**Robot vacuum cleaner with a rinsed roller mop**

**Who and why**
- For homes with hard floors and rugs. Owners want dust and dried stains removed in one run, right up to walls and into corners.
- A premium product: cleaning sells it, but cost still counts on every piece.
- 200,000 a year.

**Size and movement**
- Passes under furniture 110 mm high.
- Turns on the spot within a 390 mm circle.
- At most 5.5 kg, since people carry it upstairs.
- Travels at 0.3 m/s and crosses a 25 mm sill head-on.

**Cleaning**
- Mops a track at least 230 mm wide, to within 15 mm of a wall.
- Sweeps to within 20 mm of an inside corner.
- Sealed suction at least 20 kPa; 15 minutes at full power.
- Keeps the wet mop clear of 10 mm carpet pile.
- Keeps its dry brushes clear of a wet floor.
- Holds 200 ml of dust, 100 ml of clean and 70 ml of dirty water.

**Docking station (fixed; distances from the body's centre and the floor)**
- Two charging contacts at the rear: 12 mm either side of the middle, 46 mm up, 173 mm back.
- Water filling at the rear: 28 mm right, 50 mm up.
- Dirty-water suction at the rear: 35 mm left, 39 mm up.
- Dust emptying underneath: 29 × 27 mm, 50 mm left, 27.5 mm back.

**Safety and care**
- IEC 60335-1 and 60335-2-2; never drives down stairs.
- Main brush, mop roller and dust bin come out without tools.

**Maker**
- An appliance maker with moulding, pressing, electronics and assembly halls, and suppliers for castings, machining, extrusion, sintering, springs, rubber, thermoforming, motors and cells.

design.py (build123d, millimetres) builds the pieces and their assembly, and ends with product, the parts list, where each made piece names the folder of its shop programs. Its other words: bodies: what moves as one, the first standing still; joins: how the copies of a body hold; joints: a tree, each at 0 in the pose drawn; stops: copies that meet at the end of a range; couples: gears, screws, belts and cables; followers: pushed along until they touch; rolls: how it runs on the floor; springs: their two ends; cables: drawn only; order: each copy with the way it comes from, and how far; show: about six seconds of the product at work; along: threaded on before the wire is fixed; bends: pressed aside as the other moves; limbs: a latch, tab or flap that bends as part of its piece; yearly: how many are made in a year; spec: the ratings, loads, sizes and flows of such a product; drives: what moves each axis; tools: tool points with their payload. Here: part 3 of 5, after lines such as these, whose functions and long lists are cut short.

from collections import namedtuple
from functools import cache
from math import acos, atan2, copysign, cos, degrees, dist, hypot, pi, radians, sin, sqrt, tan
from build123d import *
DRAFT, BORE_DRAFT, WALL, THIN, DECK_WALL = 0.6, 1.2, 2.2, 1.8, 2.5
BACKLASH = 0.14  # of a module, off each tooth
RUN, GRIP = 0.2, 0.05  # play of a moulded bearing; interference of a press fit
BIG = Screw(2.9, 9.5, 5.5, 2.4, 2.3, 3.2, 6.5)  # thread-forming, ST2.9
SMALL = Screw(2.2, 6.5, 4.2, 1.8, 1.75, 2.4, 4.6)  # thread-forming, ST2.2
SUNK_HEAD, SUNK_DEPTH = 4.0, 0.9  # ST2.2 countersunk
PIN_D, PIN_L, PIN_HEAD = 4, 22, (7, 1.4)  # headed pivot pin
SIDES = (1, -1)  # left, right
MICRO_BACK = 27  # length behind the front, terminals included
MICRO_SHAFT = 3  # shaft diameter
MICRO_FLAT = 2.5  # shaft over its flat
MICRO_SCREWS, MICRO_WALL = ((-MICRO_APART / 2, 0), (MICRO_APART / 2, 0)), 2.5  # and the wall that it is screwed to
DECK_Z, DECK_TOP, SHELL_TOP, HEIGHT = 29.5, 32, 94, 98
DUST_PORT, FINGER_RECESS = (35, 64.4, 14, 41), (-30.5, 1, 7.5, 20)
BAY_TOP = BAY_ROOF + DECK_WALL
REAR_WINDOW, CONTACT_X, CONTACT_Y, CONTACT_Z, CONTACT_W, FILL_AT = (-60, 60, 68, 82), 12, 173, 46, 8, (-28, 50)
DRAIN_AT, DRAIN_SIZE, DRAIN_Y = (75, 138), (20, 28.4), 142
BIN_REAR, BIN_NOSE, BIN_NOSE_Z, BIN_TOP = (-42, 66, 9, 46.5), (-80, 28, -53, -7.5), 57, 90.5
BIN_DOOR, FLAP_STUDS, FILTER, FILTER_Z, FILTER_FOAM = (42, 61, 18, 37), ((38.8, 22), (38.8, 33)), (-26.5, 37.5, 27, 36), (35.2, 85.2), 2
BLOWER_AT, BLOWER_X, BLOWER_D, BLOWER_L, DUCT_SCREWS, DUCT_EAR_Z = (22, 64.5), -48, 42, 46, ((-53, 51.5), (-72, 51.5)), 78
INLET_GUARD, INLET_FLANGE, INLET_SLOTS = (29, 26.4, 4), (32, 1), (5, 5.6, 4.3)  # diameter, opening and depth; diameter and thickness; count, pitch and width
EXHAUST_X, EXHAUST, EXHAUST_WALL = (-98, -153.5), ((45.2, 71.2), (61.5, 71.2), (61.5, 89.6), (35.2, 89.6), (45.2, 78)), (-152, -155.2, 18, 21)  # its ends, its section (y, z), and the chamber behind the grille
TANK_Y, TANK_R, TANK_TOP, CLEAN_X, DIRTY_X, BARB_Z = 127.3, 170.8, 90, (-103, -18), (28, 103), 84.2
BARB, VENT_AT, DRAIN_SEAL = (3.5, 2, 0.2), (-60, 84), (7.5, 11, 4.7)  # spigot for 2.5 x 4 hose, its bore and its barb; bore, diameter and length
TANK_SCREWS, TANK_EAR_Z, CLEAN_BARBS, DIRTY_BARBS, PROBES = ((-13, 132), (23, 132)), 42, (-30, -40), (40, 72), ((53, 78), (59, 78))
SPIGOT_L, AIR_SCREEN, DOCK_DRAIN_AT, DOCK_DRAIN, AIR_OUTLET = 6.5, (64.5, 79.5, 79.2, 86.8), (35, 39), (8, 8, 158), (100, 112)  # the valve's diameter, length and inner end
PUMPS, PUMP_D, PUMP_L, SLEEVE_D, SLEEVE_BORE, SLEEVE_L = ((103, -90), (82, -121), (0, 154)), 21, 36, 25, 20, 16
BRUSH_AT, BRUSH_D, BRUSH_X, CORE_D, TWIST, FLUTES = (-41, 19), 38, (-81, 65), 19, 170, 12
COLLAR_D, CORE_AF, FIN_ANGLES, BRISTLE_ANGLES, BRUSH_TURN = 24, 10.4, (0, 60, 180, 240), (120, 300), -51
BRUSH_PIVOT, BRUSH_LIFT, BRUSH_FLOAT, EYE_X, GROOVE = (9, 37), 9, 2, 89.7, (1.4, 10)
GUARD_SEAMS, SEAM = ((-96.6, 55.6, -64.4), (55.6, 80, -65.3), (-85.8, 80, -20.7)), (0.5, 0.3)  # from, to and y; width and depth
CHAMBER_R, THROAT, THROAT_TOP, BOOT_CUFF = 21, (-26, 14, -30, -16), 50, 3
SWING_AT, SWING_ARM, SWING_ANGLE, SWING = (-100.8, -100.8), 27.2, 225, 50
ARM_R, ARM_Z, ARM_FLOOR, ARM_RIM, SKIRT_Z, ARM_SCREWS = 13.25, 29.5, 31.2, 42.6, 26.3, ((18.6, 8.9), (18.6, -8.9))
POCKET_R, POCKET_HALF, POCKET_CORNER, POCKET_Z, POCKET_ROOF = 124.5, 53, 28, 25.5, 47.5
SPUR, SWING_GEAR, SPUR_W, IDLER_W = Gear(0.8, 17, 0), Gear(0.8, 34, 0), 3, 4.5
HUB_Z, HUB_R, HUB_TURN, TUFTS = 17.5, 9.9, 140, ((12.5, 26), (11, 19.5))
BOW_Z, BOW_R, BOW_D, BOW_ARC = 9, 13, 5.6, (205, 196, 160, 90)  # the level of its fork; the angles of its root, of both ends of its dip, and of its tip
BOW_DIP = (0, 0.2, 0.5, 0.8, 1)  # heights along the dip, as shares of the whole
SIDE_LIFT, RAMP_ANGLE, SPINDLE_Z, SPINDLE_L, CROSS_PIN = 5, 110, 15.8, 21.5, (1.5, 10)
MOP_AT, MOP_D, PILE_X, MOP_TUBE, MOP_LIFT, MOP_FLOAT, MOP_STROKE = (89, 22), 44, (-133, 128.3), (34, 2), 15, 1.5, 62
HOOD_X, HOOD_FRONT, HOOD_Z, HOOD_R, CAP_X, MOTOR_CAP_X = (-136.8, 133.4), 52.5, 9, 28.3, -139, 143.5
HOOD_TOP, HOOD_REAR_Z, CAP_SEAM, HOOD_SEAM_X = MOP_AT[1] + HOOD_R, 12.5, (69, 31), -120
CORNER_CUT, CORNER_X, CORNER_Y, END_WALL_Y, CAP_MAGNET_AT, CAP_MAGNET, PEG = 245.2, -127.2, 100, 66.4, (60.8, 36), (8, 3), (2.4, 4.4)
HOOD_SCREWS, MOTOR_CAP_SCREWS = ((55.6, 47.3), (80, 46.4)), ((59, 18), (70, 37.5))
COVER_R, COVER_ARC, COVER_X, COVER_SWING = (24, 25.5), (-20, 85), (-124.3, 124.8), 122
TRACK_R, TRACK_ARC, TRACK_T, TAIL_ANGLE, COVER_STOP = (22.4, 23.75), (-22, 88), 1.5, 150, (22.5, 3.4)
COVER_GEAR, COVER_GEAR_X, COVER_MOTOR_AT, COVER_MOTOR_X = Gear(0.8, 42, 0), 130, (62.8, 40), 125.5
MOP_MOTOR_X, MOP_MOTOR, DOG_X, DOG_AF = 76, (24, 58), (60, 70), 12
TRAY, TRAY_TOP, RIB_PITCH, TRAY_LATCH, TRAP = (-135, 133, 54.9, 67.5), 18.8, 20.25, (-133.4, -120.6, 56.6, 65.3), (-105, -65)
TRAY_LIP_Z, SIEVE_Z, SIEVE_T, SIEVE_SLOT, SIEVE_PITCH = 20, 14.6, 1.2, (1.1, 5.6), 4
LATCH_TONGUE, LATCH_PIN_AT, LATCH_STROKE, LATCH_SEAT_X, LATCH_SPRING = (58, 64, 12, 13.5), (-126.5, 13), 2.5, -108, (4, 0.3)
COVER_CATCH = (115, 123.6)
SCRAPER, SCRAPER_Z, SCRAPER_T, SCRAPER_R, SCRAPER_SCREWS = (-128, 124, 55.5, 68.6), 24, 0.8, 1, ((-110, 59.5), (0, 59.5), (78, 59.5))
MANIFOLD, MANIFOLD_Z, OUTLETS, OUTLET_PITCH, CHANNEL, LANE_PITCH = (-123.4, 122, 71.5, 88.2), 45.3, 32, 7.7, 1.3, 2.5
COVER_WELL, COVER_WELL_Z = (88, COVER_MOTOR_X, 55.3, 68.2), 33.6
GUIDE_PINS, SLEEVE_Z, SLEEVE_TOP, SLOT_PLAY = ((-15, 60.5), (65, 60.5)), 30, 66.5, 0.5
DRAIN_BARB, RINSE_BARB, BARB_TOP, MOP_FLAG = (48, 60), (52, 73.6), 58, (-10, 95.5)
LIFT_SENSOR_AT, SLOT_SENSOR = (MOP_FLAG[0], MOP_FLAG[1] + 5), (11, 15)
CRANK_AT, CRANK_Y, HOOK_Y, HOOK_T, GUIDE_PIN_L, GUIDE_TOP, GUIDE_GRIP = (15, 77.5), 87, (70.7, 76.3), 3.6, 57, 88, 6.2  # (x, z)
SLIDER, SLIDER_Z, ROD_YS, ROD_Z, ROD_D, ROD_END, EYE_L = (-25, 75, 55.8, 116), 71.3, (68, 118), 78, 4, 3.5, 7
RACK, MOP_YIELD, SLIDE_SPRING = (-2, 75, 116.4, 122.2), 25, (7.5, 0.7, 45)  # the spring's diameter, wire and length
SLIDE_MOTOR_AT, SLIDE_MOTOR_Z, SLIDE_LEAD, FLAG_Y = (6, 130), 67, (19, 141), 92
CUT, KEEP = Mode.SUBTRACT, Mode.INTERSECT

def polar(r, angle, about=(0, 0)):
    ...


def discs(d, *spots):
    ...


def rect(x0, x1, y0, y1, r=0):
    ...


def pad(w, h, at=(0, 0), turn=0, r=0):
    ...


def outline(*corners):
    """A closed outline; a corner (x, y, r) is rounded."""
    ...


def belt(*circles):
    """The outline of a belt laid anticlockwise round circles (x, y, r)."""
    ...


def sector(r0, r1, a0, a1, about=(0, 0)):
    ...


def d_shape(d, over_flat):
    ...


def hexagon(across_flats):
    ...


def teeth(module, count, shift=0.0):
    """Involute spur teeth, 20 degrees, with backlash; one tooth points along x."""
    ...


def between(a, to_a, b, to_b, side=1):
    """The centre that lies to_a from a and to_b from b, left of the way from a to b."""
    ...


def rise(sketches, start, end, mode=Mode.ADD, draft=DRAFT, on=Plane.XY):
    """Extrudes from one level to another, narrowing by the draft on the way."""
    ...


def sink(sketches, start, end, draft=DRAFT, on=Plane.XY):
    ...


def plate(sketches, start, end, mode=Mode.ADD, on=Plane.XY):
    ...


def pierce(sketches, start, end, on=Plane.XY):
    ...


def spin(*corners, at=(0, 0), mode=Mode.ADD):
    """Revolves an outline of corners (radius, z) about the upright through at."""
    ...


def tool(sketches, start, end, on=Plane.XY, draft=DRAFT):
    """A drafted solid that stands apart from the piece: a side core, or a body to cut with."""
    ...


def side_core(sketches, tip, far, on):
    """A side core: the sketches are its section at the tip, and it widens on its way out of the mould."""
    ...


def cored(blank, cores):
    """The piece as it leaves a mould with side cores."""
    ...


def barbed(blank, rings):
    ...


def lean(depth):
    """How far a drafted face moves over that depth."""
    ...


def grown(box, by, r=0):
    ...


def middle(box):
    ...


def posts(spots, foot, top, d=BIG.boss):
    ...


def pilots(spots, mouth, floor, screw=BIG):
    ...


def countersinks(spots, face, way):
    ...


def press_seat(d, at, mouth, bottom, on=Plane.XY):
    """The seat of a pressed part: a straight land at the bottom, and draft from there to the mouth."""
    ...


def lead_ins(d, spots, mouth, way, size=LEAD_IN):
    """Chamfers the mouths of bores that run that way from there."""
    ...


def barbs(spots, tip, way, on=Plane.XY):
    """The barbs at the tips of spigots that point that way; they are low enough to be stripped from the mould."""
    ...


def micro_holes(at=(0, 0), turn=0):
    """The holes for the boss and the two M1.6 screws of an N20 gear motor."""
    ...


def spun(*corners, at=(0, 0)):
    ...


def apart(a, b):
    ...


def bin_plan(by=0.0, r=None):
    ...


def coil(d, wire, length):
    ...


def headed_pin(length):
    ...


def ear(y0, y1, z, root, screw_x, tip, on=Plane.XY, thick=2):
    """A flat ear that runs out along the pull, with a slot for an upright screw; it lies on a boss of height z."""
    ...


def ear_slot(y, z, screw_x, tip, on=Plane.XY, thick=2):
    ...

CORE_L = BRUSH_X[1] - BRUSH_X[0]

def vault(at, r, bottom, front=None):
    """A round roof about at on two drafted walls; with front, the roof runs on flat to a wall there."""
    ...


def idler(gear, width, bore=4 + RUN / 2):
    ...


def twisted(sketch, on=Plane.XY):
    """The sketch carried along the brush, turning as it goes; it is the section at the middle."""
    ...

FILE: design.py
def blade(tip, r):
    deep, half = GROOVE
    return twisted(outline((CORE_D / 2 - deep, 0), polar(CORE_D / 2, -half), (r, -tip / 2), (r, tip / 2), polar(CORE_D / 2, half)), Plane.YZ)


def make_brush_fin():
    return blade(1.1, BRUSH_D / 2)


def make_bristle_strip():
    return blade(4.4, BRUSH_D / 2 - 0.1)


def make_brush_plug():
    bore = CORE_AF + 2 * lean(CORE_L / 2)
    with BuildPart() as p:
        plate(discs(COLLAR_D), 0, 2.2)
        rise(hexagon(bore + GRIP), 0, -8)
        plate(discs(10.4), 2.2, 4.5)
        plate(discs(8.02), 4.5, 9.6)
        rise(discs(8) & pad(3.1, 10), 9.6, 13)
        sink(discs(bore - 3.6), -8, 0)
        sink(discs(4.6), 0, 7.8)
    return p.part


def make_throat_boot():
    """It hangs under the bin and tapers to a lip, in which the throat slides as the brush lifts; at the rear the lip lies level with the brush's pivot, so its squeeze stays the same."""
    levels = ((BIN_NOSE_Z, 7.7, 1.4, 0), (BIN_NOSE_Z - BOOT_CUFF, 7.6, 1.4, 0), (THROAT_TOP - 6.5, 3.4, 1.8, -28))  # height, distance round the throat, wall, slant
    section = lambda by, slant: Rot(X=slant) * pad(THROAT[1] - THROAT[0] + 2 * by, (THROAT[3] - THROAT[2] + 2 * by) / cos(radians(slant)), r=by + 1.7)
    with BuildPart() as p:
        for inner, mode in ((0, Mode.ADD), (1, CUT)):
            loft([Pos(*middle(THROAT), z) * section(by - inner * wall, slant) for z, by, wall, slant in levels], ruled=True, mode=mode)
    return p.part


# ---------------------------------------------------------------- side brush; the arm lies along x from its pivot
HUB_AT = polar(SWING_ARM, SWING_ANGLE, SWING_AT)
ARM_GEAR_Z = ARM_FLOOR + 0.3
SIDE_MOTOR_Z, SIDE_MOTOR_SCREWS = ARM_RIM + SPUR_W, ((0, 5.2), (0, -5.2))
RAMP_LEAD = SIDE_LIFT * 360 / RAMP_ANGLE
RAMP_TOP = SPUR_W + SIDE_LIFT + 1.6


def arm_plan(inset=0.0):
    return belt((0, 0, ARM_R - inset), (SWING_ARM, 0, ARM_R - inset))


def swing_arm_blank():
    hub = (SWING_ARM, 0)
    with BuildPart() as p:
        rise(arm_plan(), ARM_Z, ARM_RIM)
        rise(rect(9, SWING_ARM, -16, -10, 1.2), ARM_Z, ARM_RIM)
        sink([arm_plan(2), rect(10.8, SWING_ARM - 1.8, -14.2, -10)], ARM_RIM, ARM_FLOOR)
        rise(discs(2 * HUB_R + 4.2, hub), ARM_Z, SKIRT_Z)
        sink([discs(2 * HUB_R + 1, hub), discs(SUNK_HEAD + 0.6, *ARM_SCREWS)], SKIRT_Z, ARM_Z)
        rise(discs(11.8, hub), ARM_Z, ARM_FLOOR - 7, draft=2)
        sink(discs(8.04, hub), ARM_FLOOR, ARM_FLOOR - 6)
        pierce(discs(SPINDLE_D + 0.8, hub), ARM_FLOOR - 6, ARM_FLOOR - 7)
        rise(discs(4, (SWING_ARM / 2, 0)), ARM_FLOOR, ARM_GEAR_Z + IDLER_W + 0.2)
        countersinks(ARM_SCREWS, ARM_Z, 1)
    return p.part


def swing_arm_cores():
    """One slide forms the ribs round the arm's nose."""
    r = ARM_R - 0.2
    ribs = [corner for k in range(7) for corner in ((r, ARM_Z + 1.8 * k), (r - 0.45, ARM_Z + 1.8 * k + 0.9))]
    nose = spun((0, ARM_Z - 5), (r, ARM_Z - 5), *ribs, (r, ARM_Z + 12.6), (r, ARM_RIM + 3), (0, ARM_RIM + 3), at=(SWING_ARM, 0))
    return {"+X": tool(rect(-17, 17, ARM_Z + 0.5, ARM_Z + 12.6), SWING_ARM + 50, SWING_ARM + 3, Plane.YZ, 0) - Pos(SWING_ARM, 0) * Rot(Z=180) * Pos(-SWING_ARM, 0) * nose}


def make_swing_arm():
    return cored(swing_arm_blank(), swing_arm_cores())


def make_swing_arm_lid():
    with BuildPart() as p:
        plate([belt((0, 0, ARM_R - 0.9), (SWING_ARM, 0, ARM_R - lean(ARM_RIM - ARM_Z))), rect(9.2, SWING_ARM - 0.2, -15.8, -10, 1)], ARM_RIM, ARM_RIM + THIN)
        plate(Rot(Z=-SWING_ANGLE) * teeth(*SWING_GEAR), ARM_RIM, SIDE_MOTOR_Z)
        plate(discs(23), SIDE_MOTOR_Z, POCKET_ROOF - 0.2)
        rise(discs(20.1), POCKET_ROOF - 0.2, 58)
        sink(discs(16.4), 58, SIDE_MOTOR_Z)
        pierce([discs(6.1), discs(2.2, *SIDE_MOTOR_SCREWS)], ARM_RIM, SIDE_MOTOR_Z)
        posts(ARM_SCREWS, ARM_RIM, ARM_FLOOR, SMALL.boss - 0.2)
        pilots(ARM_SCREWS, ARM_FLOOR, ARM_RIM, SMALL)
        rise(pad(2, 8, (SWING_ARM / 2, 0)), ARM_RIM, ARM_GEAR_Z + IDLER_W + 0.3)
    return p.part


def make_spur_pinion():
    with BuildPart() as p:
        plate(teeth(*SPUR), 0, SPUR_W)
        pierce(d_shape(MICRO_SHAFT + 0.04, MICRO_FLAT + 0.04), 0, SPUR_W)
    return p.part


def make_spur_idler():
    return idler(SPUR, IDLER_W)


def helical(r0, r1, start, foot, high):
    """A solid whose underside climbs as the ramps do, from the height foot at the angle start."""
    return Solid.extrude_linear_with_rotation((Pos(Z=foot) * sector(r0, r1, start - 160, start)).face(), (0, 0, foot), (0, 0, high), high * 360 / RAMP_LEAD)


def make_ramp_gear():
    """Run backward, its two ramps turn under the cross pin and lift the brush, as floor and seal hold the spindle back."""
    top, pin = RAMP_TOP, CROSS_PIN[0]
    with BuildPart() as p:
        plate(teeth(*SPUR), 0, SPUR_W)
        rise(discs(10.4), SPUR_W, top, draft=BORE_DRAFT)
        sink(discs(6.2), top, SPUR_W, BORE_DRAFT)
        for turn in (0, 180):
            add(helical(2.5, 5.6, turn + 6, SPUR_W, SIDE_LIFT + 2) & tool(sector(2.2, 5.9, turn, turn + RAMP_ANGLE), SPUR_W, top, draft=0), mode=CUT)
        pierce(pad(12, pin), SPUR_W, top)
        pierce(pad(12, pin, turn=RAMP_ANGLE), SPUR_W + SIDE_LIFT - 0.3, top)
        pierce(discs(4 + RUN / 2), 0, SPUR_W)
    return p.part


def make_ramp_cap():
    """Its two wedges roof the ramps; run forward, they press the cross pin down again and keep it there."""
    with BuildPart() as p:
        plate(discs(10.2) - discs(4 + RUN), RAMP_TOP, RAMP_TOP + 1.2)
        for turn in (0, 180):
            add(helical(2.5, 5.6, turn - 2, SPUR_W + CROSS_PIN[0] + 0.25, SIDE_LIFT + 1) & tool(sector(3.2, 5, turn, turn + RAMP_ANGLE - 15), SPUR_W, RAMP_TOP, draft=0))
    return p.part


SPINDLE_D, SPINDLE_CHAMFER, SPINDLE_FLATS, SPINDLE_THREAD, TAP_DRILL, CROSS_PIN_Z = 3.97, 0.3, (3.2, 3.4), (2, 5), (1.6, 6.5), ARM_GEAR_Z + SPUR_W + CROSS_PIN[0] / 2


def make_spindle():
    r, c, (thread, tapped), (drill, drilled) = SPINDLE_D / 2, SPINDLE_CHAMFER, SPINDLE_THREAD, TAP_DRILL
    with BuildPart() as p:
        spin((0, SPINDLE_L), (r, SPINDLE_L), (r, c), (r - c, 0), (thread / 2, 0), (thread / 2, tapped), (drill / 2, tapped), (drill / 2, drilled), (0, drilled + 0.3 * drill))
        pierce(discs(CROSS_PIN[0], (0, CROSS_PIN_Z - SPINDLE_Z)), -3, 3, Plane.YZ)
        pierce(pad(6, 6) - pad(SPINDLE_FLATS[0], 6), 0, SPINDLE_FLATS[1])
    return p.part


def side_hub_blank():
    """Its bow dips from the hub, so that the fork passes under the bottom cover with the arm swung in and the brush lifted."""
    ((x0, y0), (x1, y1)), (root, brow, knee, end) = TUFTS, BOW_ARC
    centre, section = (9, y0 - BOW_R), Face(Wire([Edge.make_circle(BOW_D / 2, start_angle=a, end_angle=a + 180) for a in (0, 180)]))
    station = lambda angle, z: Plane((*polar(BOW_R, angle, centre), z), x_dir=polar(1, angle), z_dir=polar(1, angle + 90)) * section
    with BuildPart() as p:
        loft([station(knee + (brow - knee) * k / (len(BOW_DIP) - 1), BOW_Z + (HUB_Z - BOW_Z) * share) for k, share in enumerate(BOW_DIP)])
        for z, first, last in ((HUB_Z, brow, root), (BOW_Z, end, knee)):
            revolve(station(first, z), Axis((*centre, 0), (0, 0, 1)), last - first)
        plate(discs(BOW_D, (y0, BOW_Z)), centre[0], x0 + 0.3, on=Plane.YZ)
        plate(discs(5.2, (y1, BOW_Z)), -1.6, x1 + 0.3, on=Plane.YZ)
        spin((0, 13.5), (HUB_R - 0.1, 13.5, 3.8), (HUB_R, HUB_Z), (HUB_R - 0.1, 24.2), (0, 24.2))
        sink(discs(2 * HUB_R - 4), 24.2, 17)
        rise(discs(7.4), 17, SPINDLE_Z + SPINDLE_FLATS[1] - 0.2)
        pierce(discs(SPINDLE_D + 0.1) & pad(SPINDLE_FLATS[0] + 0.1, 6, turn=SWING_ANGLE - HUB_TURN), SPINDLE_Z, SPINDLE_Z + SPINDLE_FLATS[1])
        spin((0, 13.5), (1.9, 13.5), (1.1, 14.3), (1.1, SPINDLE_Z), (0, SPINDLE_Z), mode=CUT)
    return p.part


def side_hub_cores():
    """One slide faces both ends of the bow and sinks the sockets for the tufts."""
    pins = [side_core(discs(3.2, (y, BOW_Z)), x - 4, x + 1, Plane.YZ).fuse(side_core(pad(6.2, 8, (y, BOW_Z)), x, 30, Plane.YZ)) for x, y in TUFTS]
    return {"+X": side_core(rect(14, 32, BOW_Z - 5.5, BOW_Z + 5.5), 25, 60, Plane.YZ).fuse(*pins)}


def make_side_hub():
    return cored(side_hub_blank(), side_hub_cores())


def make_tuft():
    """It is drawn as the floor bends it; free, its tip stands 2 lower."""
    with BuildPart() as p:
        for x, y, z, wide, high in ((0, 0, 0, 1.6, 1.6), (10, 0.2, -1.5, 1.7, 1.6), (24, -0.6, -4.2, 1.9, 1.4), (38, -3.4, -6.8, 2.1, 1.2), (50, -7, 1 - BOW_Z, 2.3, 1)):
            with BuildSketch(Plane.YZ.offset(x)):
                with Locations((y, z)):
                    Ellipse(wide, high - 0.01)
        loft()
        plate(discs(3.16), 0, -4, on=Plane.YZ)
    return p.part


# ---------------------------------------------------------------- mop
COVER_IDLER_AT = between(MOP_AT, apart(COVER_GEAR, SPUR), COVER_MOTOR_AT, apart(SPUR, SPUR))
END_X, END_Y, CAP_MAGNET_X = HOOD_X[1] + 2, 106.2, CAP_X + 1
MOP_MOTOR_SCREWS = [polar(8.5, a, MOP_AT) for a in (90, 270)]
# The carriage hangs by a hook on the crank's pin, so it lies on the floor by its own weight and can sink below it.
CRANK_R = (MOP_LIFT + MOP_FLOAT) / 2
CRANK_START = round(degrees(acos(1 - MOP_FLOAT / CRANK_R)))
HOOK_Z = CRANK_AT[1] - CRANK_R + MOP_FLOAT + PIN_D / 2
MANIFOLD_X = (MANIFOLD[0] + MANIFOLD[1]) / 2
HOOK = (CRANK_AT[0] - 8, CRANK_AT[0] + CRANK_R + 1.8, *HOOK_Y)
RACK_EYES = (SLIDER[0] + EYE_L + SLIDE_SPRING[2], SLIDER[1] - 2 * EYE_L)


def hood_plan(inset):
    """From above: the rear corners are cut off to stay inside the round body."""
    (x0, x1), rear = HOOD_X, MOP_AT[0] + HOOD_R + 3
    x0, x1 = x0 - 0.6 - inset * 2, x1 + 0.6 + inset * 2
    left = lambda x: (172.2 - inset - 0.754 * x) / 0.657
    return outline((x0, 45), (x1, 45), (x1, left(x1)), (120, left(120)), (rear - CORNER_CUT + inset * 1.6, rear), (x0, x0 + CORNER_CUT - inset * 1.6))

def hood_blank():
    (x0, x1), roof = HOOD_X, HOOD_TOP - 2
    with BuildPart() as p:
        plate(vault(MOP_AT, HOOD_R, HOOD_Z, HOOD_FRONT), x0 - 1, x1 + 1, on=Plane.YZ)
        rise(hood_plan(0), HOOD_Z, 60, KEEP)
        add(tool(vault(MOP_AT, HOOD_R - 2, HOOD_Z - 1, HOOD_FRONT + 2), x0 - 5, x1 + 5, Plane.YZ, 0) & tool(hood_plan(1.5), HOOD_Z - 1, 60), mode=CUT)
        for y, z in HOOD_SCREWS:
            boss = outline((y - 2.45, roof + 0.7), (y - 2.35, z - 2.3, 2.2), (y + 2.35, z - 2.3, 2.2), (y + 2.45, roof + 0.7))
            plate(boss, x1 - 6, x1 + 0.1, on=Plane.YZ)
            plate(boss, x0 - 0.1, x0 + 5.5, on=Plane.YZ)
        # right end: a wall for the tray's latch, and the seat of the cap's magnet
        rise(rect(x0 - 0.6, x0 + 1.9, HOOD_FRONT + 1, END_WALL_Y), roof, HOOD_Z)
        rise(rect(x0 - 0.3, x0 + 5.9, HOOD_FRONT + 1, END_WALL_Y), roof, CAP_MAGNET_AT[1] - 5.4)
        pierce(rect(x0 - 2, x1 + 2, CORNER_Y, 125), HOOD_Z, HOOD_REAR_Z)
        seam = HOOD_FRONT + SEAM[1]
        pierce(outline((seam - 1, HOOD_Z), (seam, HOOD_Z), (seam + lean(HOOD_TOP - HOOD_Z), HOOD_TOP - SEAM[1]), (MOP_AT[0], HOOD_TOP - SEAM[1]), (MOP_AT[0], 60), (seam - 1, 60)), HOOD_SEAM_X, HOOD_SEAM_X + SEAM[0], Plane.YZ)
        # the cover's motor lies in a well that is open only toward the dry top
        well = [tool(rect(COVER_MOTOR_X - 0.2, COVER_MOTOR_X + MICRO_WALL + 0.2, HOOD_FRONT + 1, COVER_WELL[3] + 1.4), roof, SCRAPER_Z + 1.2),
                tool(rect(COVER_WELL[0] - 1.4, COVER_MOTOR_X + 1, HOOD_FRONT + 1, COVER_WELL[3] + 1.4), roof, COVER_WELL_Z - 1.2)]
        add([wall - tool(discs(MOP_D + 2, MOP_AT), 80, 130, Plane.YZ, 0) for wall in well])
        sink(grown(COVER_WELL, lean(HOOD_TOP - COVER_WELL_Z)), HOOD_TOP, COVER_WELL_Z)
        # greased guide sleeves, the first a slot so that the two pitches need not agree; scraper bosses, suction tube, hose spigots
        slotted = lambda d: [belt(*((*polar(SLOT_PLAY, a, GUIDE_PINS[0]), d / 2) for a in (0, 180))), discs(d, GUIDE_PINS[1])]
        for foot, end in ((roof, SLEEVE_Z), (HOOD_TOP, SLEEVE_TOP)):
            rise(slotted(8.4), foot, end)
        for end in (SLEEVE_Z, SLEEVE_TOP):
            sink(slotted(PIN_D + 0.55), end, (SLEEVE_Z + SLEEVE_TOP) / 2)
        posts(SCRAPER_SCREWS, roof, SCRAPER_Z + SCRAPER_T, SMALL.boss - 0.3)
        pilots(SCRAPER_SCREWS, SCRAPER_Z + SCRAPER_T, 41, SMALL)
        posts([DRAIN_BARB], roof, HOOD_Z + 4.5, 5)
        posts([DRAIN_BARB, RINSE_BARB], HOOD_TOP, BARB_TOP, BARB[0] - 0.1)
        sink(discs(2.6, DRAIN_BARB), HOOD_Z + 4.5, 40)
        sink(discs(BARB[1] + 0.4, DRAIN_BARB), BARB_TOP, 40)
        sink(discs(BARB[1], RINSE_BARB), BARB_TOP, roof)
        rise(grown(HOOK, lean(HOOK_Z - HOOD_TOP)), HOOD_TOP, HOOK_Z + HOOK_T)
        rise(pad(4, 2.4, MOP_FLAG), roof + 0.3, SLIDER_Z + WALL + 4.5 - MOP_LIFT)  # breaks the lift sensor's beam when the mop is up
    return p.part


def hood_cores():
    x0, x1 = HOOD_X
    left = side_core(rect(48, 114, 6, 54), x1, 170, Plane.YZ).fuse(
        tool(discs(SMALL.pilot + 0.05, *HOOD_SCREWS), x1 + 1, x1 - 5.2, Plane.YZ), tool(micro_holes(COVER_MOTOR_AT, 90), x1 + 1, COVER_MOTOR_X - 1, Plane.YZ, 0),
        side_core(pad(5, 13, COVER_MOTOR_AT), COVER_MOTOR_X + MICRO_WALL, x1 + 1, Plane.YZ))
    right = side_core(rect(48, 114, 6, 54), x0, -170, Plane.YZ).fuse(
        side_core(rect(CORNER_Y, 121, 6.5, 53), CORNER_X, -170, Plane.YZ), tool(discs(PEG[0] + RUN, *HOOD_SCREWS), x0 - 1, x0 + PEG[1] + 0.3, Plane.YZ),
        tool(discs(CAP_MAGNET[0] + 0.25, CAP_MAGNET_AT), x0 - 1, CAP_MAGNET_X + 2 * CAP_MAGNET[1], Plane.YZ), tool(grown(LATCH_TONGUE, 0.15), x0 - 1, x0 + 2.5, Plane.YZ, 0))
    # the hook's back stops the crank at both dead centres
    slot = side_core(rect(CRANK_AT[0] - PIN_D / 2 - 0.15, CRANK_AT[0] + 14, HOOD_TOP + 1.2, HOOK_Z, 1.9), -HOOK_Y[1] - 1, -20, Plane.XZ)
    return {"+X": left, "-X": right, "-Y": slot}


def hood_barbs():
    return barbs([DRAIN_BARB, RINSE_BARB], BARB_TOP, 1)


def make_mop_hood():
    return barbed(cored(hood_blank(), hood_cores()), hood_barbs())


def end_plan():
    return vault(MOP_AT, HOOD_R, HOOD_Z, HOOD_FRONT) & rect(40, END_Y, 0, 60)


def make_drive_end():
    x = HOOD_X[1]
    with BuildPart() as p:
        plate([end_plan(), discs(38, MOP_AT) & rect(40, END_Y, 0, 60)], x, END_X)
        # the motor's tube reaches into the roller
        rise(discs(28.6, MOP_AT), x, MOP_MOTOR_X - 2)
        sink(discs(MOP_MOTOR[0] + 0.15 + 2 * lean(END_X - MOP_MOTOR_X), MOP_AT), END_X, MOP_MOTOR_X)
        plate(discs(11, MOP_AT), MOP_MOTOR_X - 2, MOP_MOTOR_X - 5)
        pierce(discs(8, MOP_AT), MOP_MOTOR_X - 2, MOP_MOTOR_X - 5)
        pierce([discs(7.1, MOP_AT), discs(2.8, *MOP_MOTOR_SCREWS)], MOP_MOTOR_X - 2, MOP_MOTOR_X)
        rise(discs(4, COVER_IDLER_AT), x, x - 5)
        rise(discs(COVER_STOP[1], polar(COVER_STOP[0], COVER_ARC[1] + 5, MOP_AT)), x, x - 6)  # stops the open cover; the tray stops the shut one
        posts(MOTOR_CAP_SCREWS, END_X, MOTOR_CAP_X - 3.8, SMALL.boss)
        pilots(MOTOR_CAP_SCREWS, MOTOR_CAP_X - 3.8, x, SMALL)
        pierce([discs(SMALL.clear, *HOOD_SCREWS), discs(3.4, COVER_MOTOR_AT), rect(57.9, 64.1, HOOD_Z + 1.9, HOOD_Z + 3.7)], x, END_X)
    return p.part


def motor_cap_body(inset):
    top = MOTOR_CAP_X - inset
    front, low = HOOD_FRONT + 2.9, HOOD_Z + 3.5
    body = tool(belt(*((y, z, r - inset) for y, z, r in ((front, low, 2.5), (*MOP_AT, 14.8), (74, 41, 2.5), (front, 41, 2.5)))), END_X, top)
    return body.split(Plane((95 - inset * 1.2, 0, MOTOR_CAP_X), z_dir=(0.57, 0, 0.82)).offset(-inset * 0.3), Keep.BOTTOM)


def make_motor_cap():
    with BuildPart() as p:
        add(motor_cap_body(0))
        add(motor_cap_body(1.5), mode=CUT)
        plate(discs(7.6, *MOTOR_CAP_SCREWS), MOTOR_CAP_X - 1.5, MOTOR_CAP_X - 3.8)
        pierce(discs(4.8, *MOTOR_CAP_SCREWS), MOTOR_CAP_X, MOTOR_CAP_X - 2.2)
        pierce(discs(SMALL.clear, *MOTOR_CAP_SCREWS), MOTOR_CAP_X, END_X)
        sink(rect(59.5, 63, 41, 45), END_X, END_X + 4)
    return p.part


def make_end_plate():
    with BuildPart() as p:
        plate(end_plan(), CAP_X, HOOD_X[0])
        pierce([rect(CAP_SEAM[0], 120, 0, CAP_SEAM[1]), discs(26, MOP_AT)], CAP_X, HOOD_X[0])
        rise(discs(PEG[0], *HOOD_SCREWS), HOOD_X[0], HOOD_X[0] + PEG[1])
        pierce(discs(CAP_MAGNET[0] + 0.05, CAP_MAGNET_AT), HOOD_X[0], CAP_MAGNET_X)
    return p.part


def cap_wing(inset):
    """The hood's rear corner, which leaves with the cap and so lets the roller out."""
    r = HOOD_R - inset * 4 / 3
    body = tool(belt((*MOP_AT, r), (MOP_AT[0], 0, r)), CORNER_X - TRACK_T - 0.2, HOOD_X[0])
    return body.split(Plane((HOOD_X[0] + CORNER_CUT - inset * sqrt(2), 0, HOOD_X[0]), z_dir=(1, 0, -1)), Keep.BOTTOM)


def make_roller_cap():
    x, (front, seam) = HOOD_X[0], CAP_SEAM
    with BuildPart() as p:
        add(cap_wing(0))
        add(cap_wing(1.5), mode=CUT)
        rise(rect(CORNER_Y + 0.2, 130, HOOD_REAR_Z, 60), x, CORNER_X, KEEP)
        plate([discs(38.6, MOP_AT) & rect(front + 0.2, END_Y + 1, 0, seam - 0.1), rect(front + 0.2, END_Y + 1, HOOD_REAR_Z - 1, seam - 0.1), discs(25.9, MOP_AT)], CAP_X, x)
        plate(discs(33, MOP_AT) & rect(60, 120, seam - 3, 60), x, x + 1.1)
        rise(discs(17.1, MOP_AT), x, x + 7.3, draft=BORE_DRAFT)
        pierce(discs(11 - GRIP, MOP_AT), x + 5.2, x + 2.3)
        sink(discs(11.3, MOP_AT), x + 7.3, x + 5.2, 3)
        sink(discs(8.6, MOP_AT), x + 2.3, x + 1.3, 5)
        pierce(discs(16, MOP_AT), CAP_X, CAP_X + 1)
        pierce(discs(4.05, MOP_AT), CAP_X, x + 1.3)
    return p.part


def make_cap_button():  # the blue centre is a fixed plug, and a magnet holds the cap
    with BuildPart() as p:
        spin((0, -0.3), (7.5, -0.3), (7.9, 0.2), (7.9, 1), (2, 1), (2, 3.4), (0, 3.4))
    return p.part


def make_mop_cover():
    half = (COVER_ARC[1] - COVER_ARC[0]) / 2
    with BuildPart() as p:
        plate(sector(*COVER_R, 90 - half, 90 + half), *COVER_X, on=Plane.YZ)
    return p.part


def cover_lip(x, hub_x):
    """The cone that carries the cover's end at x, with a ledge under it."""
    inner, outer = COVER_R
    reach = hub_x - x - 0.5
    corners = ((15.5, reach + 0.5), (outer - reach, reach + 0.5), (outer, 0.5), (outer, 0), (inner, 0), (inner, -2), (inner - 1.3, -2), (inner - 1.3, 1.3), (inner - reach + 1.2, reach - 1.2), (15.5, reach - 1.2))
    revolve((Rot(Z=COVER_ARC[0]) * (Plane.XZ * outline(*((r, x + u) for r, u in corners)))).faces(), Axis.Z, COVER_ARC[1] - COVER_ARC[0])


def make_cover_gear():
    with BuildPart() as p:
        plate(teeth(*COVER_GEAR), COVER_GEAR_X, COVER_GEAR_X + SPUR_W)
        plate(sector(15, 18.8, *COVER_ARC), COVER_GEAR_X, COVER_GEAR_X + 1.5)
        plate(sector(15, 17.7, *COVER_ARC), COVER_GEAR_X, COVER_GEAR_X + SPUR_W)
        cover_lip(COVER_X[1], COVER_GEAR_X + SPUR_W)
        pierce(discs(28.6 + RUN), COVER_GEAR_X, COVER_GEAR_X + SPUR_W)
    return p.part


def make_cover_tail():
    """It lengthens the cover's right end, so that this stays in the track when the cover is shut."""
    with BuildPart() as p:
        plate(sector(COVER_R[0], COVER_R[1] + 0.4, COVER_ARC[0], TAIL_ANGLE), CORNER_X + 0.2, COVER_X[0])
    return p.part


def make_cover_track():
    x = CORNER_X - TRACK_T
    with BuildPart() as p:
        plate([sector(TRACK_R[0], HOOD_R - 2.05, *TRACK_ARC), sector(TRACK_R[0], HOOD_R - 0.8, TRACK_ARC[0] + 2, 62)], x, CORNER_X)
        rise(sector(*TRACK_R, *TRACK_ARC), CORNER_X, COVER_X[0] - 0.1)
    return p.part


def make_cover_catch():  # a fixed clip
    rear, z = MOP_AT[0] + HOOD_R + lean(MOP_AT[1] - HOOD_REAR_Z), HOOD_REAR_Z
    with BuildPart() as p:
        plate(rect(*COVER_CATCH, rear - 4.2, rear + 1.3, 1), z, z - 2)
        plate(rect(COVER_CATCH[0] + 1, COVER_CATCH[1] - 1, rear, rear + 1.3), z, z + 3)
        pierce(pad(1, 8, (sum(COVER_CATCH) / 2, rear - 1)), z - 2, z - 1.5)
    return p.part


ROLLER_L, ROLLER_BORE = PILE_X[1] - PILE_X[0], MOP_TUBE[0] - 2 * MOP_TUBE[1]


def make_roller_tube():
    with BuildPart() as p:
        plate(discs(MOP_TUBE[0]) - discs(ROLLER_BORE), 0, ROLLER_L)
    return p.part


def make_pile():
    r, core = MOP_D / 2, MOP_TUBE[0] / 2 + 0.02
    with BuildPart() as p:
        spin((core, 0), (r - 4.7, 0), (r, 4.7), (r, ROLLER_L - 2.3), (r - 2.3, ROLLER_L), (core, ROLLER_L))
    return p.part


def plug_rim(start, end):
    spin((ROLLER_BORE / 2 - 0.1, start), (ROLLER_BORE / 2 - 0.02, (start + end) / 2), (ROLLER_BORE / 2 - 0.1, end), (ROLLER_BORE / 2 - 1.8, end),
         (ROLLER_BORE / 2 - 1.9, (start + end) / 2), (ROLLER_BORE / 2 - 1.8, start))
    plate(discs(ROLLER_BORE - 2), (start + end) / 2 - 1, (start + end) / 2 + 1)


def make_drive_plug():
    x0, x1 = DOG_X
    with BuildPart() as p:
        plug_rim(x0 - 8, x0 + 4)
        rise(hexagon(DOG_AF + 4.4), x0 - 1, x1 - 1)
        sink(hexagon(DOG_AF + 0.35), x1 - 1, x0 - 1)
    return p.part


def make_idler_plug():
    x = PILE_X[0]
    with BuildPart() as p:
        plug_rim(x, x + 10.6)
        plate(discs(6.8), x + 4.3, x + 3.5)
        plate(discs(5.02), x + 3.5, x - 1.5)
        sink(discs(2), x + 6.3, x)
    return p.part


def make_drive_dog():
    with BuildPart() as p:
        plate(hexagon(DOG_AF - 0.1), *DOG_X)
        pierce(d_shape(3.98, 3.48), *DOG_X)
    return p.part


TROUGH = (LATCH_SEAT_X + 1.5, TRAY[1] - 1.5, TRAY[2] + 1.5, TRAY[3] - 1.5)


def tray_blank():
    x0, x1, y0, y1 = TRAY
    floor, latch_x = HOOD_Z + 2, LATCH_SEAT_X
    with BuildPart() as p:
        rise(grown(TRAY, 0), floor, TRAY_TOP)
        rise(grown(TRAY, 0), floor, HOOD_Z)
        sink(grown(TROUGH, 0), TRAY_TOP, floor + 1.6)
        sink(rect(x0 + 1.5, latch_x + 2, *TROUGH[2:]), TRAY_TOP, TRAY_TOP - 1.4)  # a gutter over the latch
        # the rear wall ends in a lip, which lies against the pile just under the scraper and leads the water in
        rear = y1 - lean(TRAY_TOP - floor)
        plate(outline((TROUGH[3], TRAY_TOP), (rear, TRAY_TOP), (rear - 0.02, TRAY_LIP_Z), (rear - 0.4, TRAY_LIP_Z)), *SCRAPER[:2], on=Plane.YZ)
        pierce(rect(TRAP[1] + 4.7, x1 - 1.5, y0 + 1.5, y1 - 1.5), HOOD_Z, floor)
        # a sump for fine grit, which stands out below as a panel with a finger notch
        pierce(rect(TRAP[0] + 1.5, TRAP[1] - 1.5, y0 + 2.6, y1 - 2.6), floor + 1.6, floor + 0.4)
        pierce(rect(TRAP[0] - 1.2, TRAP[1] + 3.3, y0 + 1.3, y1 - 1.3) - rect(*TRAP, y0 + 2.3, y1 - 2.3), HOOD_Z, HOOD_Z + 0.8)
        pierce(rect(-83, -75.5, 58.5, 63.5), HOOD_Z, HOOD_Z + 1)
        # ribs below, and the comb's teeth that reach toward the pile
        plate([pad(1.3, 6, (RIB_PITCH * k, y1 - 3.5)) for k in range(-2, 5)], floor, HOOD_Z)
        plate([pad(1.3, 2.4, (RIB_PITCH * k, y1 + 0.3)) for k in range(-5, 7)], floor, HOOD_Z)
        # the latch's pocket, and the tongue at the other end
        sink(rect(x0 + 1.5, latch_x, TRAY_LATCH[2] - 0.3, TRAY_LATCH[3] + 0.3), HOOD_Z, TRAY_TOP - 2.8)
        sink(rect(x0 - 1, x0 + 2, 57.7, 64.3), HOOD_Z, 13.8)
        plate(rect(x1 - 1, x1 + 2.2, 58, 64), floor, floor + 1.6)
    return p.part


def tray_cores():
    return {"-Y": tool(discs(2.05, LATCH_PIN_AT), -TRAY[3] - 1, -20, Plane.XZ, 0)}


def make_tray():
    return cored(tray_blank(), tray_cores())


def make_sieve():
    """It stands in the tray on a rim all round and keeps hair and grit from the suction tube; it lifts out for washing."""
    (x0, x1, _, _), (tube_x, tube_y), top = TROUGH, DRAIN_BARB, SIEVE_Z + SIEVE_T
    slots = [x0 + SIEVE_PITCH * k for k in range(1, int((x1 - x0) / SIEVE_PITCH) + 1)]
    with BuildPart() as p:
        rise(grown(TROUGH, -0.15), top, HOOD_Z + 3.6)
        sink(grown(TROUGH, -1.2), HOOD_Z + 3.6, SIEVE_Z)
        pierce([pad(*SIEVE_SLOT, (x, middle(TROUGH)[1])) for x in slots if abs(x - tube_x) > 5.5 and x < x1 - 2], SIEVE_Z, top)
        pierce(belt((tube_x, tube_y, 2.6), (tube_x - 1.8, tube_y, 2.6)), HOOD_Z, top)
    return p.part


LATCH_Y_MID, LATCH_SPRING_L = middle(TRAY_LATCH)[1], LATCH_SEAT_X - TRAY_LATCH[1] - 0.05


def make_tray_latch():
    """It slides on a pin; its tongue has a lead-in, and its rod carries the spring."""
    (x0, x1, y0, _), (pin_x, z), (tongue_y, _, low, high), tip, on = TRAY_LATCH, LATCH_PIN_AT, LATCH_TONGUE, HOOD_X[0] + 0.1, Plane.XZ.offset(-LATCH_Y_MID)
    with BuildPart() as p:
        for way in SIDES:
            rise(rect(x0, x1, 10, TRAY_TOP - 3, 0.6), 0, way * (LATCH_Y_MID - y0), on=on)
            plate(outline((tip, low), (x0 + 1, low), (x0 + 1, high), (tip + 1.1, high), (tip, low + 0.4)), 0, way * (LATCH_Y_MID - tongue_y), on=on)
            plate(rect(x1 - 1, x1 + 8, z - 1.05, z + 1.05), 0, way * 1.05, on=on)
        pierce(belt((pin_x - LATCH_STROKE + 0.08, z, 1.1), (pin_x - 0.08, z, 1.1)), -6, 6, on)
    return p.part


def make_latch_spring():
    return coil(*LATCH_SPRING, LATCH_SPRING_L)


SCRAPER_HOLES = [(SMALL.clear, at) for at in SCRAPER_SCREWS] + [(5.9, DRAIN_BARB)] + [(5, at) for at in GUIDE_PINS]


def make_scraper():
    with BuildPart() as p:
        plate(grown(SCRAPER, 0, SCRAPER_R), 0, SCRAPER_T)
        pierce([discs(d, at) for d, at in SCRAPER_HOLES], 0, SCRAPER_T)
    return p.part


def make_manifold():
    """Its channel forks five times, so that the way to each outlet is equally long; the hood's roof closes it."""
    (feed_x, y), roof, half = RINSE_BARB, HOOD_TOP - 2, CHANNEL / 2
    channels, forks, reach = [rect(MANIFOLD_X - half, feed_x + 1, y - half, y + half)], [MANIFOLD_X], OUTLET_PITCH * OUTLETS / 4
    while len(forks) < OUTLETS:
        y += LANE_PITCH
        channels += [lane for x in forks for lane in (rect(x - half, x + half, y - LANE_PITCH, y), rect(x - reach - half, x + reach + half, y - half, y + half))]
        forks, reach = [x + way * reach for x in forks for way in SIDES], reach / 2
    with BuildPart() as p:
        rise(grown(MANIFOLD, 0, 2), roof, MANIFOLD_Z)
        pierce(channels, roof, MANIFOLD_Z + 1.5)
        pierce(discs(1, *((x, y) for x in forks)), MANIFOLD_Z, MANIFOLD_Z + 1.5)
    return p.part


def slider_blank():
    x0, x1, front, rear = SLIDER
    top, x, (front_rod, rear_rod), ends = SLIDER_Z + WALL, CRANK_AT[0], ROD_YS, ((x0, x0 + EYE_L), (x1 - EYE_L, x1))
    with BuildPart() as p:
        plate([grown(SLIDER, 0), rect(x0 - 6, x1 + 6, FLAG_Y - 2.5, FLAG_Y + 2.5)], SLIDER_Z, top)
        # eyes for the rods; the rear ones reach over the rack
        rise([rect(*end, front_rod - 3.7, front_rod + 3.7) for end in ends], top, ROD_Z + 3.6)
        plate([rect(*end, rear_rod - 7, rear) for end in ends], top, top + 0.5)
        rise([rect(*end, rear_rod - 7, rear_rod + 4.2) for end in ends], top + 0.5, ROD_Z + 3.6)
        # a bridge holds each guide pin, and the mop's sleeve rises under it
        rise([rect(u - 7.4, u + 7.4, front, y + 4.6) for u, y in GUIDE_PINS], top, GUIDE_TOP)
        sink([rect(u - 5.3, u + 5.3, front - 1, y + 4.9) for u, y in GUIDE_PINS], SLIDER_Z, GUIDE_TOP - GUIDE_GRIP)
        pierce(discs(PIN_D - GRIP, *GUIDE_PINS), GUIDE_TOP - GUIDE_GRIP, GUIDE_TOP)
        lead_ins(PIN_D - GRIP, GUIDE_PINS, GUIDE_TOP, -1)
        sink([pad(2, 6, (u + way * 4.7, y)) for u, y in GUIDE_PINS for way in SIDES], GUIDE_TOP, GUIDE_TOP - GUIDE_GRIP + WALL)
        # socket that grips the lift sensor
        wide, long = SLOT_SENSOR
        plate(pad(wide + 3, long + 3, LIFT_SENSOR_AT, r=1.5) - pad(wide - GRIP, long - GRIP, LIFT_SENSOR_AT, r=0.5), top, top + 3)
        # the lift motor's wall runs on as a rib
        wall = (CRANK_Y - MICRO_WALL - 0.05, CRANK_Y + 0.03)
        rise([rect(x0 + 1, x1 - 1, *wall)], top, ROD_Z)
        rise(rect(x - 8.5, x + 8.5, *wall), top, CRANK_AT[1] + 5.5)
        sink(pad(4.4, 6, (x, CRANK_Y - 1)), CRANK_AT[1] + 5.5, CRANK_AT[1])  # the motor drops in from above
        pierce([rect(x - 21, x + 12.4, HOOK_Y[0] - 5, CRANK_Y - MICRO_WALL - 0.6, 1), rect(30.5, 56, 57.3, 78, 1.5), rect(32, 64, 90, 108, 3), pad(6, 4.2, MOP_FLAG),
                rect(x - 6.3, x + 6.3, wall[1], CRANK_Y + MICRO_BACK - 2.6)], SLIDER_Z, top)
    return p.part


def slider_cores():
    x0, x1 = SLIDER[:2]
    bore = ROD_D + 0.26  # the rear bores are slots, so that only the front rod guides
    bores = [discs(bore, (ROD_YS[0], ROD_Z)), belt(*((ROD_YS[1] + way * SLOT_PLAY, ROD_Z, bore / 2) for way in SIDES))]
    ends = {pull: tool(bores, x + way, x - (EYE_L + 0.5) * way, Plane.YZ).fuse(side_core(rect(60, 124, 75, 82), x + way * 0.5, x + way * 40, Plane.YZ)) for pull, x, way in (("-X", x0, -1), ("+X", x1, 1))}
    motor = side_core(pad(15, 6, CRANK_AT), MICRO_WALL + 0.5 - CRANK_Y, -20, Plane.XZ).fuse(tool(micro_holes(CRANK_AT), MICRO_WALL + 1 - CRANK_Y, -CRANK_Y - 1, Plane.XZ, 0))
    return {**ends, "-Y": motor}


def make_slider():
    return cored(slider_blank(), slider_cores())


def rack_blank():
    x0, x1, front, root = RACK
    top, m, y = SLIDER_Z + WALL, SPUR.module, ROD_YS[1]
    half = lambda height: m * (pi - 2 * BACKLASH) / 4 - height * tan(radians(20))
    cogs = [outline((at - half(-1.25 * m), root), (at + half(-1.25 * m), root), (at + half(0.95 * m), root + 2.2 * m), (at - half(0.95 * m), root + 2.2 * m))
            for at in (SLIDE_MOTOR_AT[0] + pi * m * (k + 0.5) for k in range(-3, 27))]
    with BuildPart() as p:
        plate([grown(RACK, 0), *cogs], SLIDER_Z, top)
        plate([rect(x0, x1, v, v + 1.2) for v in (front, root - 1.2)], SLIDER_Z, BAY_TOP + 0.1)  # skids
        plate([rect(x, x + EYE_L, front, y + 3.7) for x in RACK_EYES], top, top + 0.5)
        rise([rect(x, x + EYE_L, y - 3.7, y + 3.7) for x in RACK_EYES], top + 0.5, ROD_Z + 3.6)
        plate(rect(SLIDER[0] + EYE_L + MOP_YIELD, SLIDER[0] + EYE_L + MOP_YIELD + 5, root - 1.4, root), top, top + 1.8)  # ends the slider's yield
    return p.part


def rack_cores():
    bore = discs(ROD_D + 0.3, (ROD_YS[1], ROD_Z))
    return {"-X": side_core(bore, RACK_EYES[0] + EYE_L + 0.5, RACK_EYES[0] - 1, Plane.YZ).fuse(side_core(pad(4.6, 4.6, (ROD_YS[1] - 0.2, ROD_Z + 0.2)), RACK_EYES[0] - 0.5, RACK[0] - 30, Plane.YZ)),
            "+X": side_core(bore, RACK_EYES[1] - 0.5, RACK[1] + 30, Plane.YZ)}


def make_rack():
    """It pulls the slider in directly and pushes it out through the spring, so that a knock on the mop never reaches the gear motor."""
    return cored(rack_blank(), rack_cores())


def make_slide_spring():
    return coil(*SLIDE_SPRING)


def make_lift_crank():
    pin = (0, -CRANK_R)
    with BuildPart() as p:
        plate(belt((0, 0, 3.6), (*pin, 3)), 7, 10)
        plate(discs(6.4), 7, 4)
        rise(discs(PIN_D + 0.02, pin), 10, 14.5)
        pierce(d_shape(MICRO_SHAFT - 0.03, MICRO_FLAT - 0.03), 4, 10)
    return p.part


def make_guide_pin():
    return headed_pin(GUIDE_PIN_L)


# ---------------------------------------------------------------- dust bin, blower and tanks
FILTER_TOP, GASKET_GAP, GASKET_T = FILTER_Z[1] + FILTER_FOAM, 1.25, 1.55
PARTITIONS = ((FILTER[0] - 4, FILTER[0] - 1.3), (FILTER[1] + 1.3, FILTER[1] + 4))
FOAM_Y = (FILTER[2] + 2.5, FILTER[3] - 2.5)


def clean_side():
    """The line along which the lid seals the clean side: over the partitions and the filter."""
    (a, b), (c, d), front = *PARTITIONS, BIN_REAR[2] + 0.2
    return outline((-50, front), (b, front), (b, FOAM_Y[0]), (d, FOAM_Y[0]), (d, 50), (c, 50), (c, FOAM_Y[1]), (a, FOAM_Y[1]), (a, front + 2.2), (-50, front + 2.2))

def bin_blank():
    floor = DECK_TOP + THIN
    with BuildPart() as p:
        rise(grown(BIN_REAR, 0, 4), BIN_TOP, DECK_TOP)
        rise(bin_plan(), BIN_TOP, BIN_NOSE_Z)
        rise(rect(BIN_REAR[0], BIN_REAR[0] + 3, BIN_REAR[2] - 6, BIN_REAR[2] + 5), BIN_TOP, BLOWER_AT[1] - 18.5)  # widens the land for the blower's boot
        sink(grown(BIN_REAR, -THIN, 2.2), BIN_TOP, floor)
        sink(bin_plan(-THIN), BIN_TOP, BIN_NOSE_Z + THIN)
        rise(grown(THROAT, 9.1, 10.8), BIN_NOSE_Z, BIN_NOSE_Z - BOOT_CUFF)
        sink(grown(THROAT, 7.4, 9.1), BIN_NOSE_Z - BOOT_CUFF, BIN_NOSE_Z)
        rise(grown(THROAT, 2, 4), BIN_NOSE_Z + THIN, 83)
        sink(grown(THROAT, 0, 2), BIN_NOSE_Z, 83)
        # the filter's slot: behind it the clean air passes along the rear wall and round the corner to the outlet
        (a, b), (c, d), front, rear = *PARTITIONS, FILTER[2] - 0.1, FILTER[3] + 0.1
        rise(rect(BIN_REAR[0] + 1, b - 0.5, BIN_REAR[2] + 0.36, BIN_REAR[2] + THIN + 0.3), BIN_NOSE_Z + THIN, FILTER_TOP)
        jaws = lambda x, to: rect(x, to, front - 2.4, front) + rect(x, to, rear, rear + 2.4)
        rise([rect(a, b, BIN_REAR[2] + 1, rear + 2.4) + jaws(b, b + 3.6), rect(c, d, front - 2.4, BIN_REAR[3] - 0.8) + jaws(c, c - 3.6)], floor, FILTER_TOP)
        pierce(grown(BIN_DOOR, 0, 2) - pad(30, 2, middle(BIN_DOOR)), DECK_TOP, floor)  # the bar keeps the flap from being sucked in
        plate(discs(3, *FLAP_STUDS), DECK_TOP, DECK_TOP - 2.4)
    return p.part


def bin_cores():
    return {"-X": side_core(discs(27, BLOWER_AT) & rect(BIN_REAR[2] + 3, 50, 0, HEIGHT), BIN_REAR[0] + 3, -100, Plane.YZ)}


def make_dust_bin():
    return cored(bin_blank(), bin_cores())


def make_bin_lid():
    with BuildPart() as p:
        plate(bin_plan(), BIN_TOP, BIN_TOP + 2)
        rise(bin_plan(-THIN - GASKET_GAP), BIN_TOP, FILTER_TOP + 0.8)
        sink(bin_plan(-THIN - GASKET_GAP - 1.5, 2), FILTER_TOP + 0.8, BIN_TOP)
        rise(clean_side() & bin_plan(-THIN - GASKET_GAP - 0.5, 2), BIN_TOP, FILTER_TOP + 0.8)
        for y in (0, 17):  # finger grips, clear of the inlet's rim
            rise(pad(33.6, 11.6, (0, y), r=5.7), BIN_TOP, BIN_TOP - 6.3)
            sink(pad(30, 8, (0, y), r=3.9), BIN_TOP + 2, BIN_TOP - 4.5)
    return p.part


def make_bin_gasket():
    """A band round the lid's spigot; the bin squeezes its rib by a fifth, and that grip also holds the lid on. A strip of it seals the clean side."""
    seat = -THIN - GASKET_GAP
    with BuildPart() as p:
        plate(bin_plan(seat + 1), BIN_TOP, FILTER_TOP - 0.2)
        sink(bin_plan(seat), BIN_TOP, FILTER_TOP - 0.2)
        plate(clean_side() & bin_plan(seat + 0.5), FILTER_TOP + 0.8, FILTER_TOP - 0.2)
        plate(bin_plan(seat + GASKET_T) - bin_plan(seat + 0.4), BIN_TOP - 1.2, BIN_TOP - 2.2)
    return p.part


def make_filter_gasket():
    """The band of foam round the filter's rim, which its slot squeezes."""
    rim = (*FILTER[:2], *FILTER_Z)
    with BuildPart() as p:
        plate(grown(rim, FILTER_FOAM) - grown(rim, 0), -FOAM_Y[0], -FOAM_Y[1], on=Plane.XZ)
    return p.part


FLAP, FLAP_T, FLAP_R, FLAP_HOLE = (DUST_PORT[0] + 0.6, DUST_PORT[1] - 1.4, DUST_PORT[2] + 1.5, DUST_PORT[3] - 1.5), 1, 2, 2.8


def make_dust_flap():
    with BuildPart() as p:
        plate(grown(FLAP, 0, FLAP_R), 0, FLAP_T)
        pierce(discs(FLAP_HOLE, *FLAP_STUDS), 0, FLAP_T)
    return p.part


DUCT_X, BOOT_R = (BLOWER_X - 32, BLOWER_X + 4), BLOWER_D / 2 + 2


def make_blower_boot():
    r, lip = BLOWER_D / 2 - 0.4, BIN_REAR[0] + 1.1
    with BuildPart() as p:
        spin((r + 0.2, DUCT_X[0]), (BOOT_R + 0.33, DUCT_X[0]), (BOOT_R, BLOWER_X + 2), (17, BLOWER_X + 2), (16.5, lip), (15, lip), (14.5, BLOWER_X), (r - 0.15, BLOWER_X))
        pierce(discs(INLET_FLANGE[0] - 0.3), BLOWER_X, BLOWER_X + INLET_FLANGE[1])
    return p.part


def make_inlet_guard():
    """Its bars keep fingers from the impeller while the bin is out; the blower traps its flange in the boot."""
    (d, opening, deep), (flange, thick), (count, pitch, wide) = INLET_GUARD, INLET_FLANGE, INLET_SLOTS
    with BuildPart() as p:
        plate(discs(flange), BLOWER_X, BLOWER_X + thick)
        rise(discs(d), BLOWER_X + thick, BLOWER_X + deep)
        sink([pad(d, wide, (0, pitch * (k - (count - 1) / 2))) & discs(opening) for k in range(count)], BLOWER_X + deep, BLOWER_X)
    return p.part


DUCT_R, COLLECTOR_R = BOOT_R + 2.3, BOOT_R + 0.5


def outlet(rear, inset=0.0):
    return rect(BLOWER_AT[0] + 4 + inset, rear - inset, EXHAUST[0][1] + inset, EXHAUST[2][1] - inset)


def blower_duct_blank():
    """It holds the blower and gathers the air behind it; the outlet widens once it is past the mop's slider."""
    rim, (near, y), steps = EXHAUST_X[0], DUCT_SCREWS[0], ((SLIDER[2] - 0.5, DUCT_X[0] + 1), (EXHAUST[1][0], SLIDER[0] - MOP_STROKE - 1))
    with BuildPart() as p:
        rise(discs(2 * DUCT_R, BLOWER_AT), rim, DUCT_X[1])
        for rear, end in steps:
            rise(outlet(rear), rim, end)
        ear(BLOWER_AT[0] + 17, y + 3.5, DUCT_EAR_Z, DUCT_X[0], near, near + 4)
        sink(discs(2 * COLLECTOR_R, BLOWER_AT), rim, BLOWER_X + 2)
        for rear, end in steps:
            sink(outlet(rear, 1.6), rim, end - 1.6)
        pierce(discs(35, BLOWER_AT), *DUCT_X)
        sink(pad(8, 5.3, polar(DUCT_R - 1, 180, BLOWER_AT)), rim, rim + 5.3)  # way for the lead
    return p.part


def blower_duct_cores():
    holes = [side_core(discs(BIG.clear, at), DUCT_EAR_Z - 1, 130, Plane.ZX) for at in DUCT_SCREWS]
    return {"+Y": holes[0].fuse(holes[1], tool(rect(40, 63, 92, 131), -80, -45, draft=0))}


def make_blower_duct():
    return cored(blower_duct_blank(), blower_duct_cores())


def make_exhaust_duct():
    """It closes the blower duct and leads the air over the mop's tunnel to the chamber behind the grille."""
    rim, end = EXHAUST_X
    with BuildPart() as p:
        plate([discs(2 * DUCT_R, BLOWER_AT), outlet(EXHAUST[1][0])], rim, rim - 1.6)
        rise([sector(COLLECTOR_R - 1.4, COLLECTOR_R + GRIP / 2, *arc, BLOWER_AT) for arc in ((85, 170), (190, 370))], rim, rim + 2)
        rise(outline(*EXHAUST), rim - 1.6, end)
        sink(Face(outline(*EXHAUST).face().outer_wire().offset_2d(-1.4, kind=Kind.INTERSECTION)), rim, end)
    return p.part


def tank_plan(span, inset=0.0):
    return rect(span[0] + inset, span[1] - inset, DECK_TOP + inset, TANK_TOP - inset, 3 - inset / 2)


def tank(span, screw):
    """A cup that lies open toward the front; its bottom follows the round body."""
    rise(tank_plan(span), -TANK_Y, -175, on=Plane.XZ)
    plate(discs(2 * TANK_R), 0, HEIGHT, KEEP)
    add(tool(tank_plan(span, THIN), -TANK_Y, -175, Plane.XZ) & tool(discs(2 * (TANK_R - THIN)), 0, HEIGHT, draft=0), mode=CUT)
    wall = min(span, key=abs)
    way = 1 if screw[0] > wall else -1
    ear(wall - way, screw[0] + way * 3.8, TANK_EAR_Z, -TANK_Y, -screw[1], -screw[1] - 4, Plane.XZ)
    ear_slot(screw[0], TANK_EAR_Z, -screw[1], -screw[1] - 4, Plane.XZ)


FILL_Y = sqrt(TANK_R ** 2 - FILL_AT[0] ** 2) + 0.9


def make_clean_tank():
    with BuildPart() as p:
        tank(CLEAN_X, TANK_SCREWS[0])
        rise(discs(9.6, FILL_AT), 1.8 - FILL_Y, -FILL_Y, on=Plane.XZ)
        pierce(discs(5.6, FILL_AT), 6 - FILL_Y, -FILL_Y, Plane.XZ)
    return p.part


def dirty_tank_blank():
    with BuildPart() as p:
        tank(DIRTY_X, TANK_SCREWS[1])
        d, _, end = DOCK_DRAIN  # the valve through which the dock sucks it empty
        add(tool(discs(d + 3.6, DOCK_DRAIN_AT), -TANK_R, 1.2 - end, Plane.XZ) & tool(discs(2 * TANK_R - 1), 0, HEIGHT, draft=0))
        press_seat(d, DOCK_DRAIN_AT, -TANK_R, -end, Plane.XZ)
        pierce(discs(d - 2, DOCK_DRAIN_AT), -end, 1.2 - end, Plane.XZ)
    return p.part


def dirty_tank_cores():
    return {"-Z": side_core(discs(DRAIN_SEAL[1] - 0.2, (DRAIN_AT[0], DRAIN_Y)), DECK_TOP + 3, 0, Plane.XY)}


def make_dirty_tank():
    return cored(dirty_tank_blank(), dirty_tank_cores())


def tank_lid(span, ports, dips, holes):
    """ports: where it has a spigot outside; dips: where it has one inside too."""
    tip, spots = THIN + SPIGOT_L - TANK_Y, lambda xs: [(x, BARB_Z) for x in xs]
    with BuildPart() as p:
        plate(tank_plan(span), -TANK_Y, THIN - TANK_Y, on=Plane.XZ)
        plate(tank_plan(span, THIN + 0.05) - tank_plan(span, THIN + 1.35), -TANK_Y, -TANK_Y - 1.5, on=Plane.XZ)
        for xs, foot, end in ((ports, THIN - TANK_Y, tip), (dips, -TANK_Y, -TANK_Y - SPIGOT_L)):
            rise(discs(BARB[0] + 2 * lean(SPIGOT_L), *spots(xs)), foot, end, on=Plane.XZ)
        for end in (tip, -TANK_Y - SPIGOT_L):
            sink(discs(BARB[1] - 0.3, *spots(ports)), end, THIN / 2 - TANK_Y, on=Plane.XZ)
        pierce(discs(2.05, *holes), -TANK_Y, THIN - TANK_Y, Plane.XZ)
        if dips != ports:  # the air is drawn through the whole of a screen that holds water back
            pierce(grown(AIR_SCREEN, -1.3, 1), -TANK_Y, 0.7 - TANK_Y, Plane.XZ)
    return p.part


def lid_barbs(ports, dips=()):
    return [barb for xs, tip, way in ((ports, THIN + SPIGOT_L, 1), (dips, -SPIGOT_L, -1)) for barb in barbs([(x, BARB_Z) for x in xs], tip - TANK_Y, way, Plane.XZ)]


def clean_lid_parts():
    return tank_lid(CLEAN_X, CLEAN_BARBS, CLEAN_BARBS, [VENT_AT]), lid_barbs(CLEAN_BARBS, CLEAN_BARBS)


def dirty_lid_parts():
    return tank_lid(DIRTY_X, DIRTY_BARBS, DIRTY_BARBS[:1], PROBES), lid_barbs(DIRTY_BARBS)


def make_clean_tank_lid():
    return barbed(*clean_lid_parts())


def make_dirty_tank_lid():
    return barbed(*dirty_lid_parts())


def make_drain_seal():
    return ring(*DRAIN_SEAL)


def make_pump_sleeve():
    with BuildPart() as p:
        plate(discs(SLEEVE_D) - discs(SLEEVE_BORE), 0, SLEEVE_L)
    return p.part
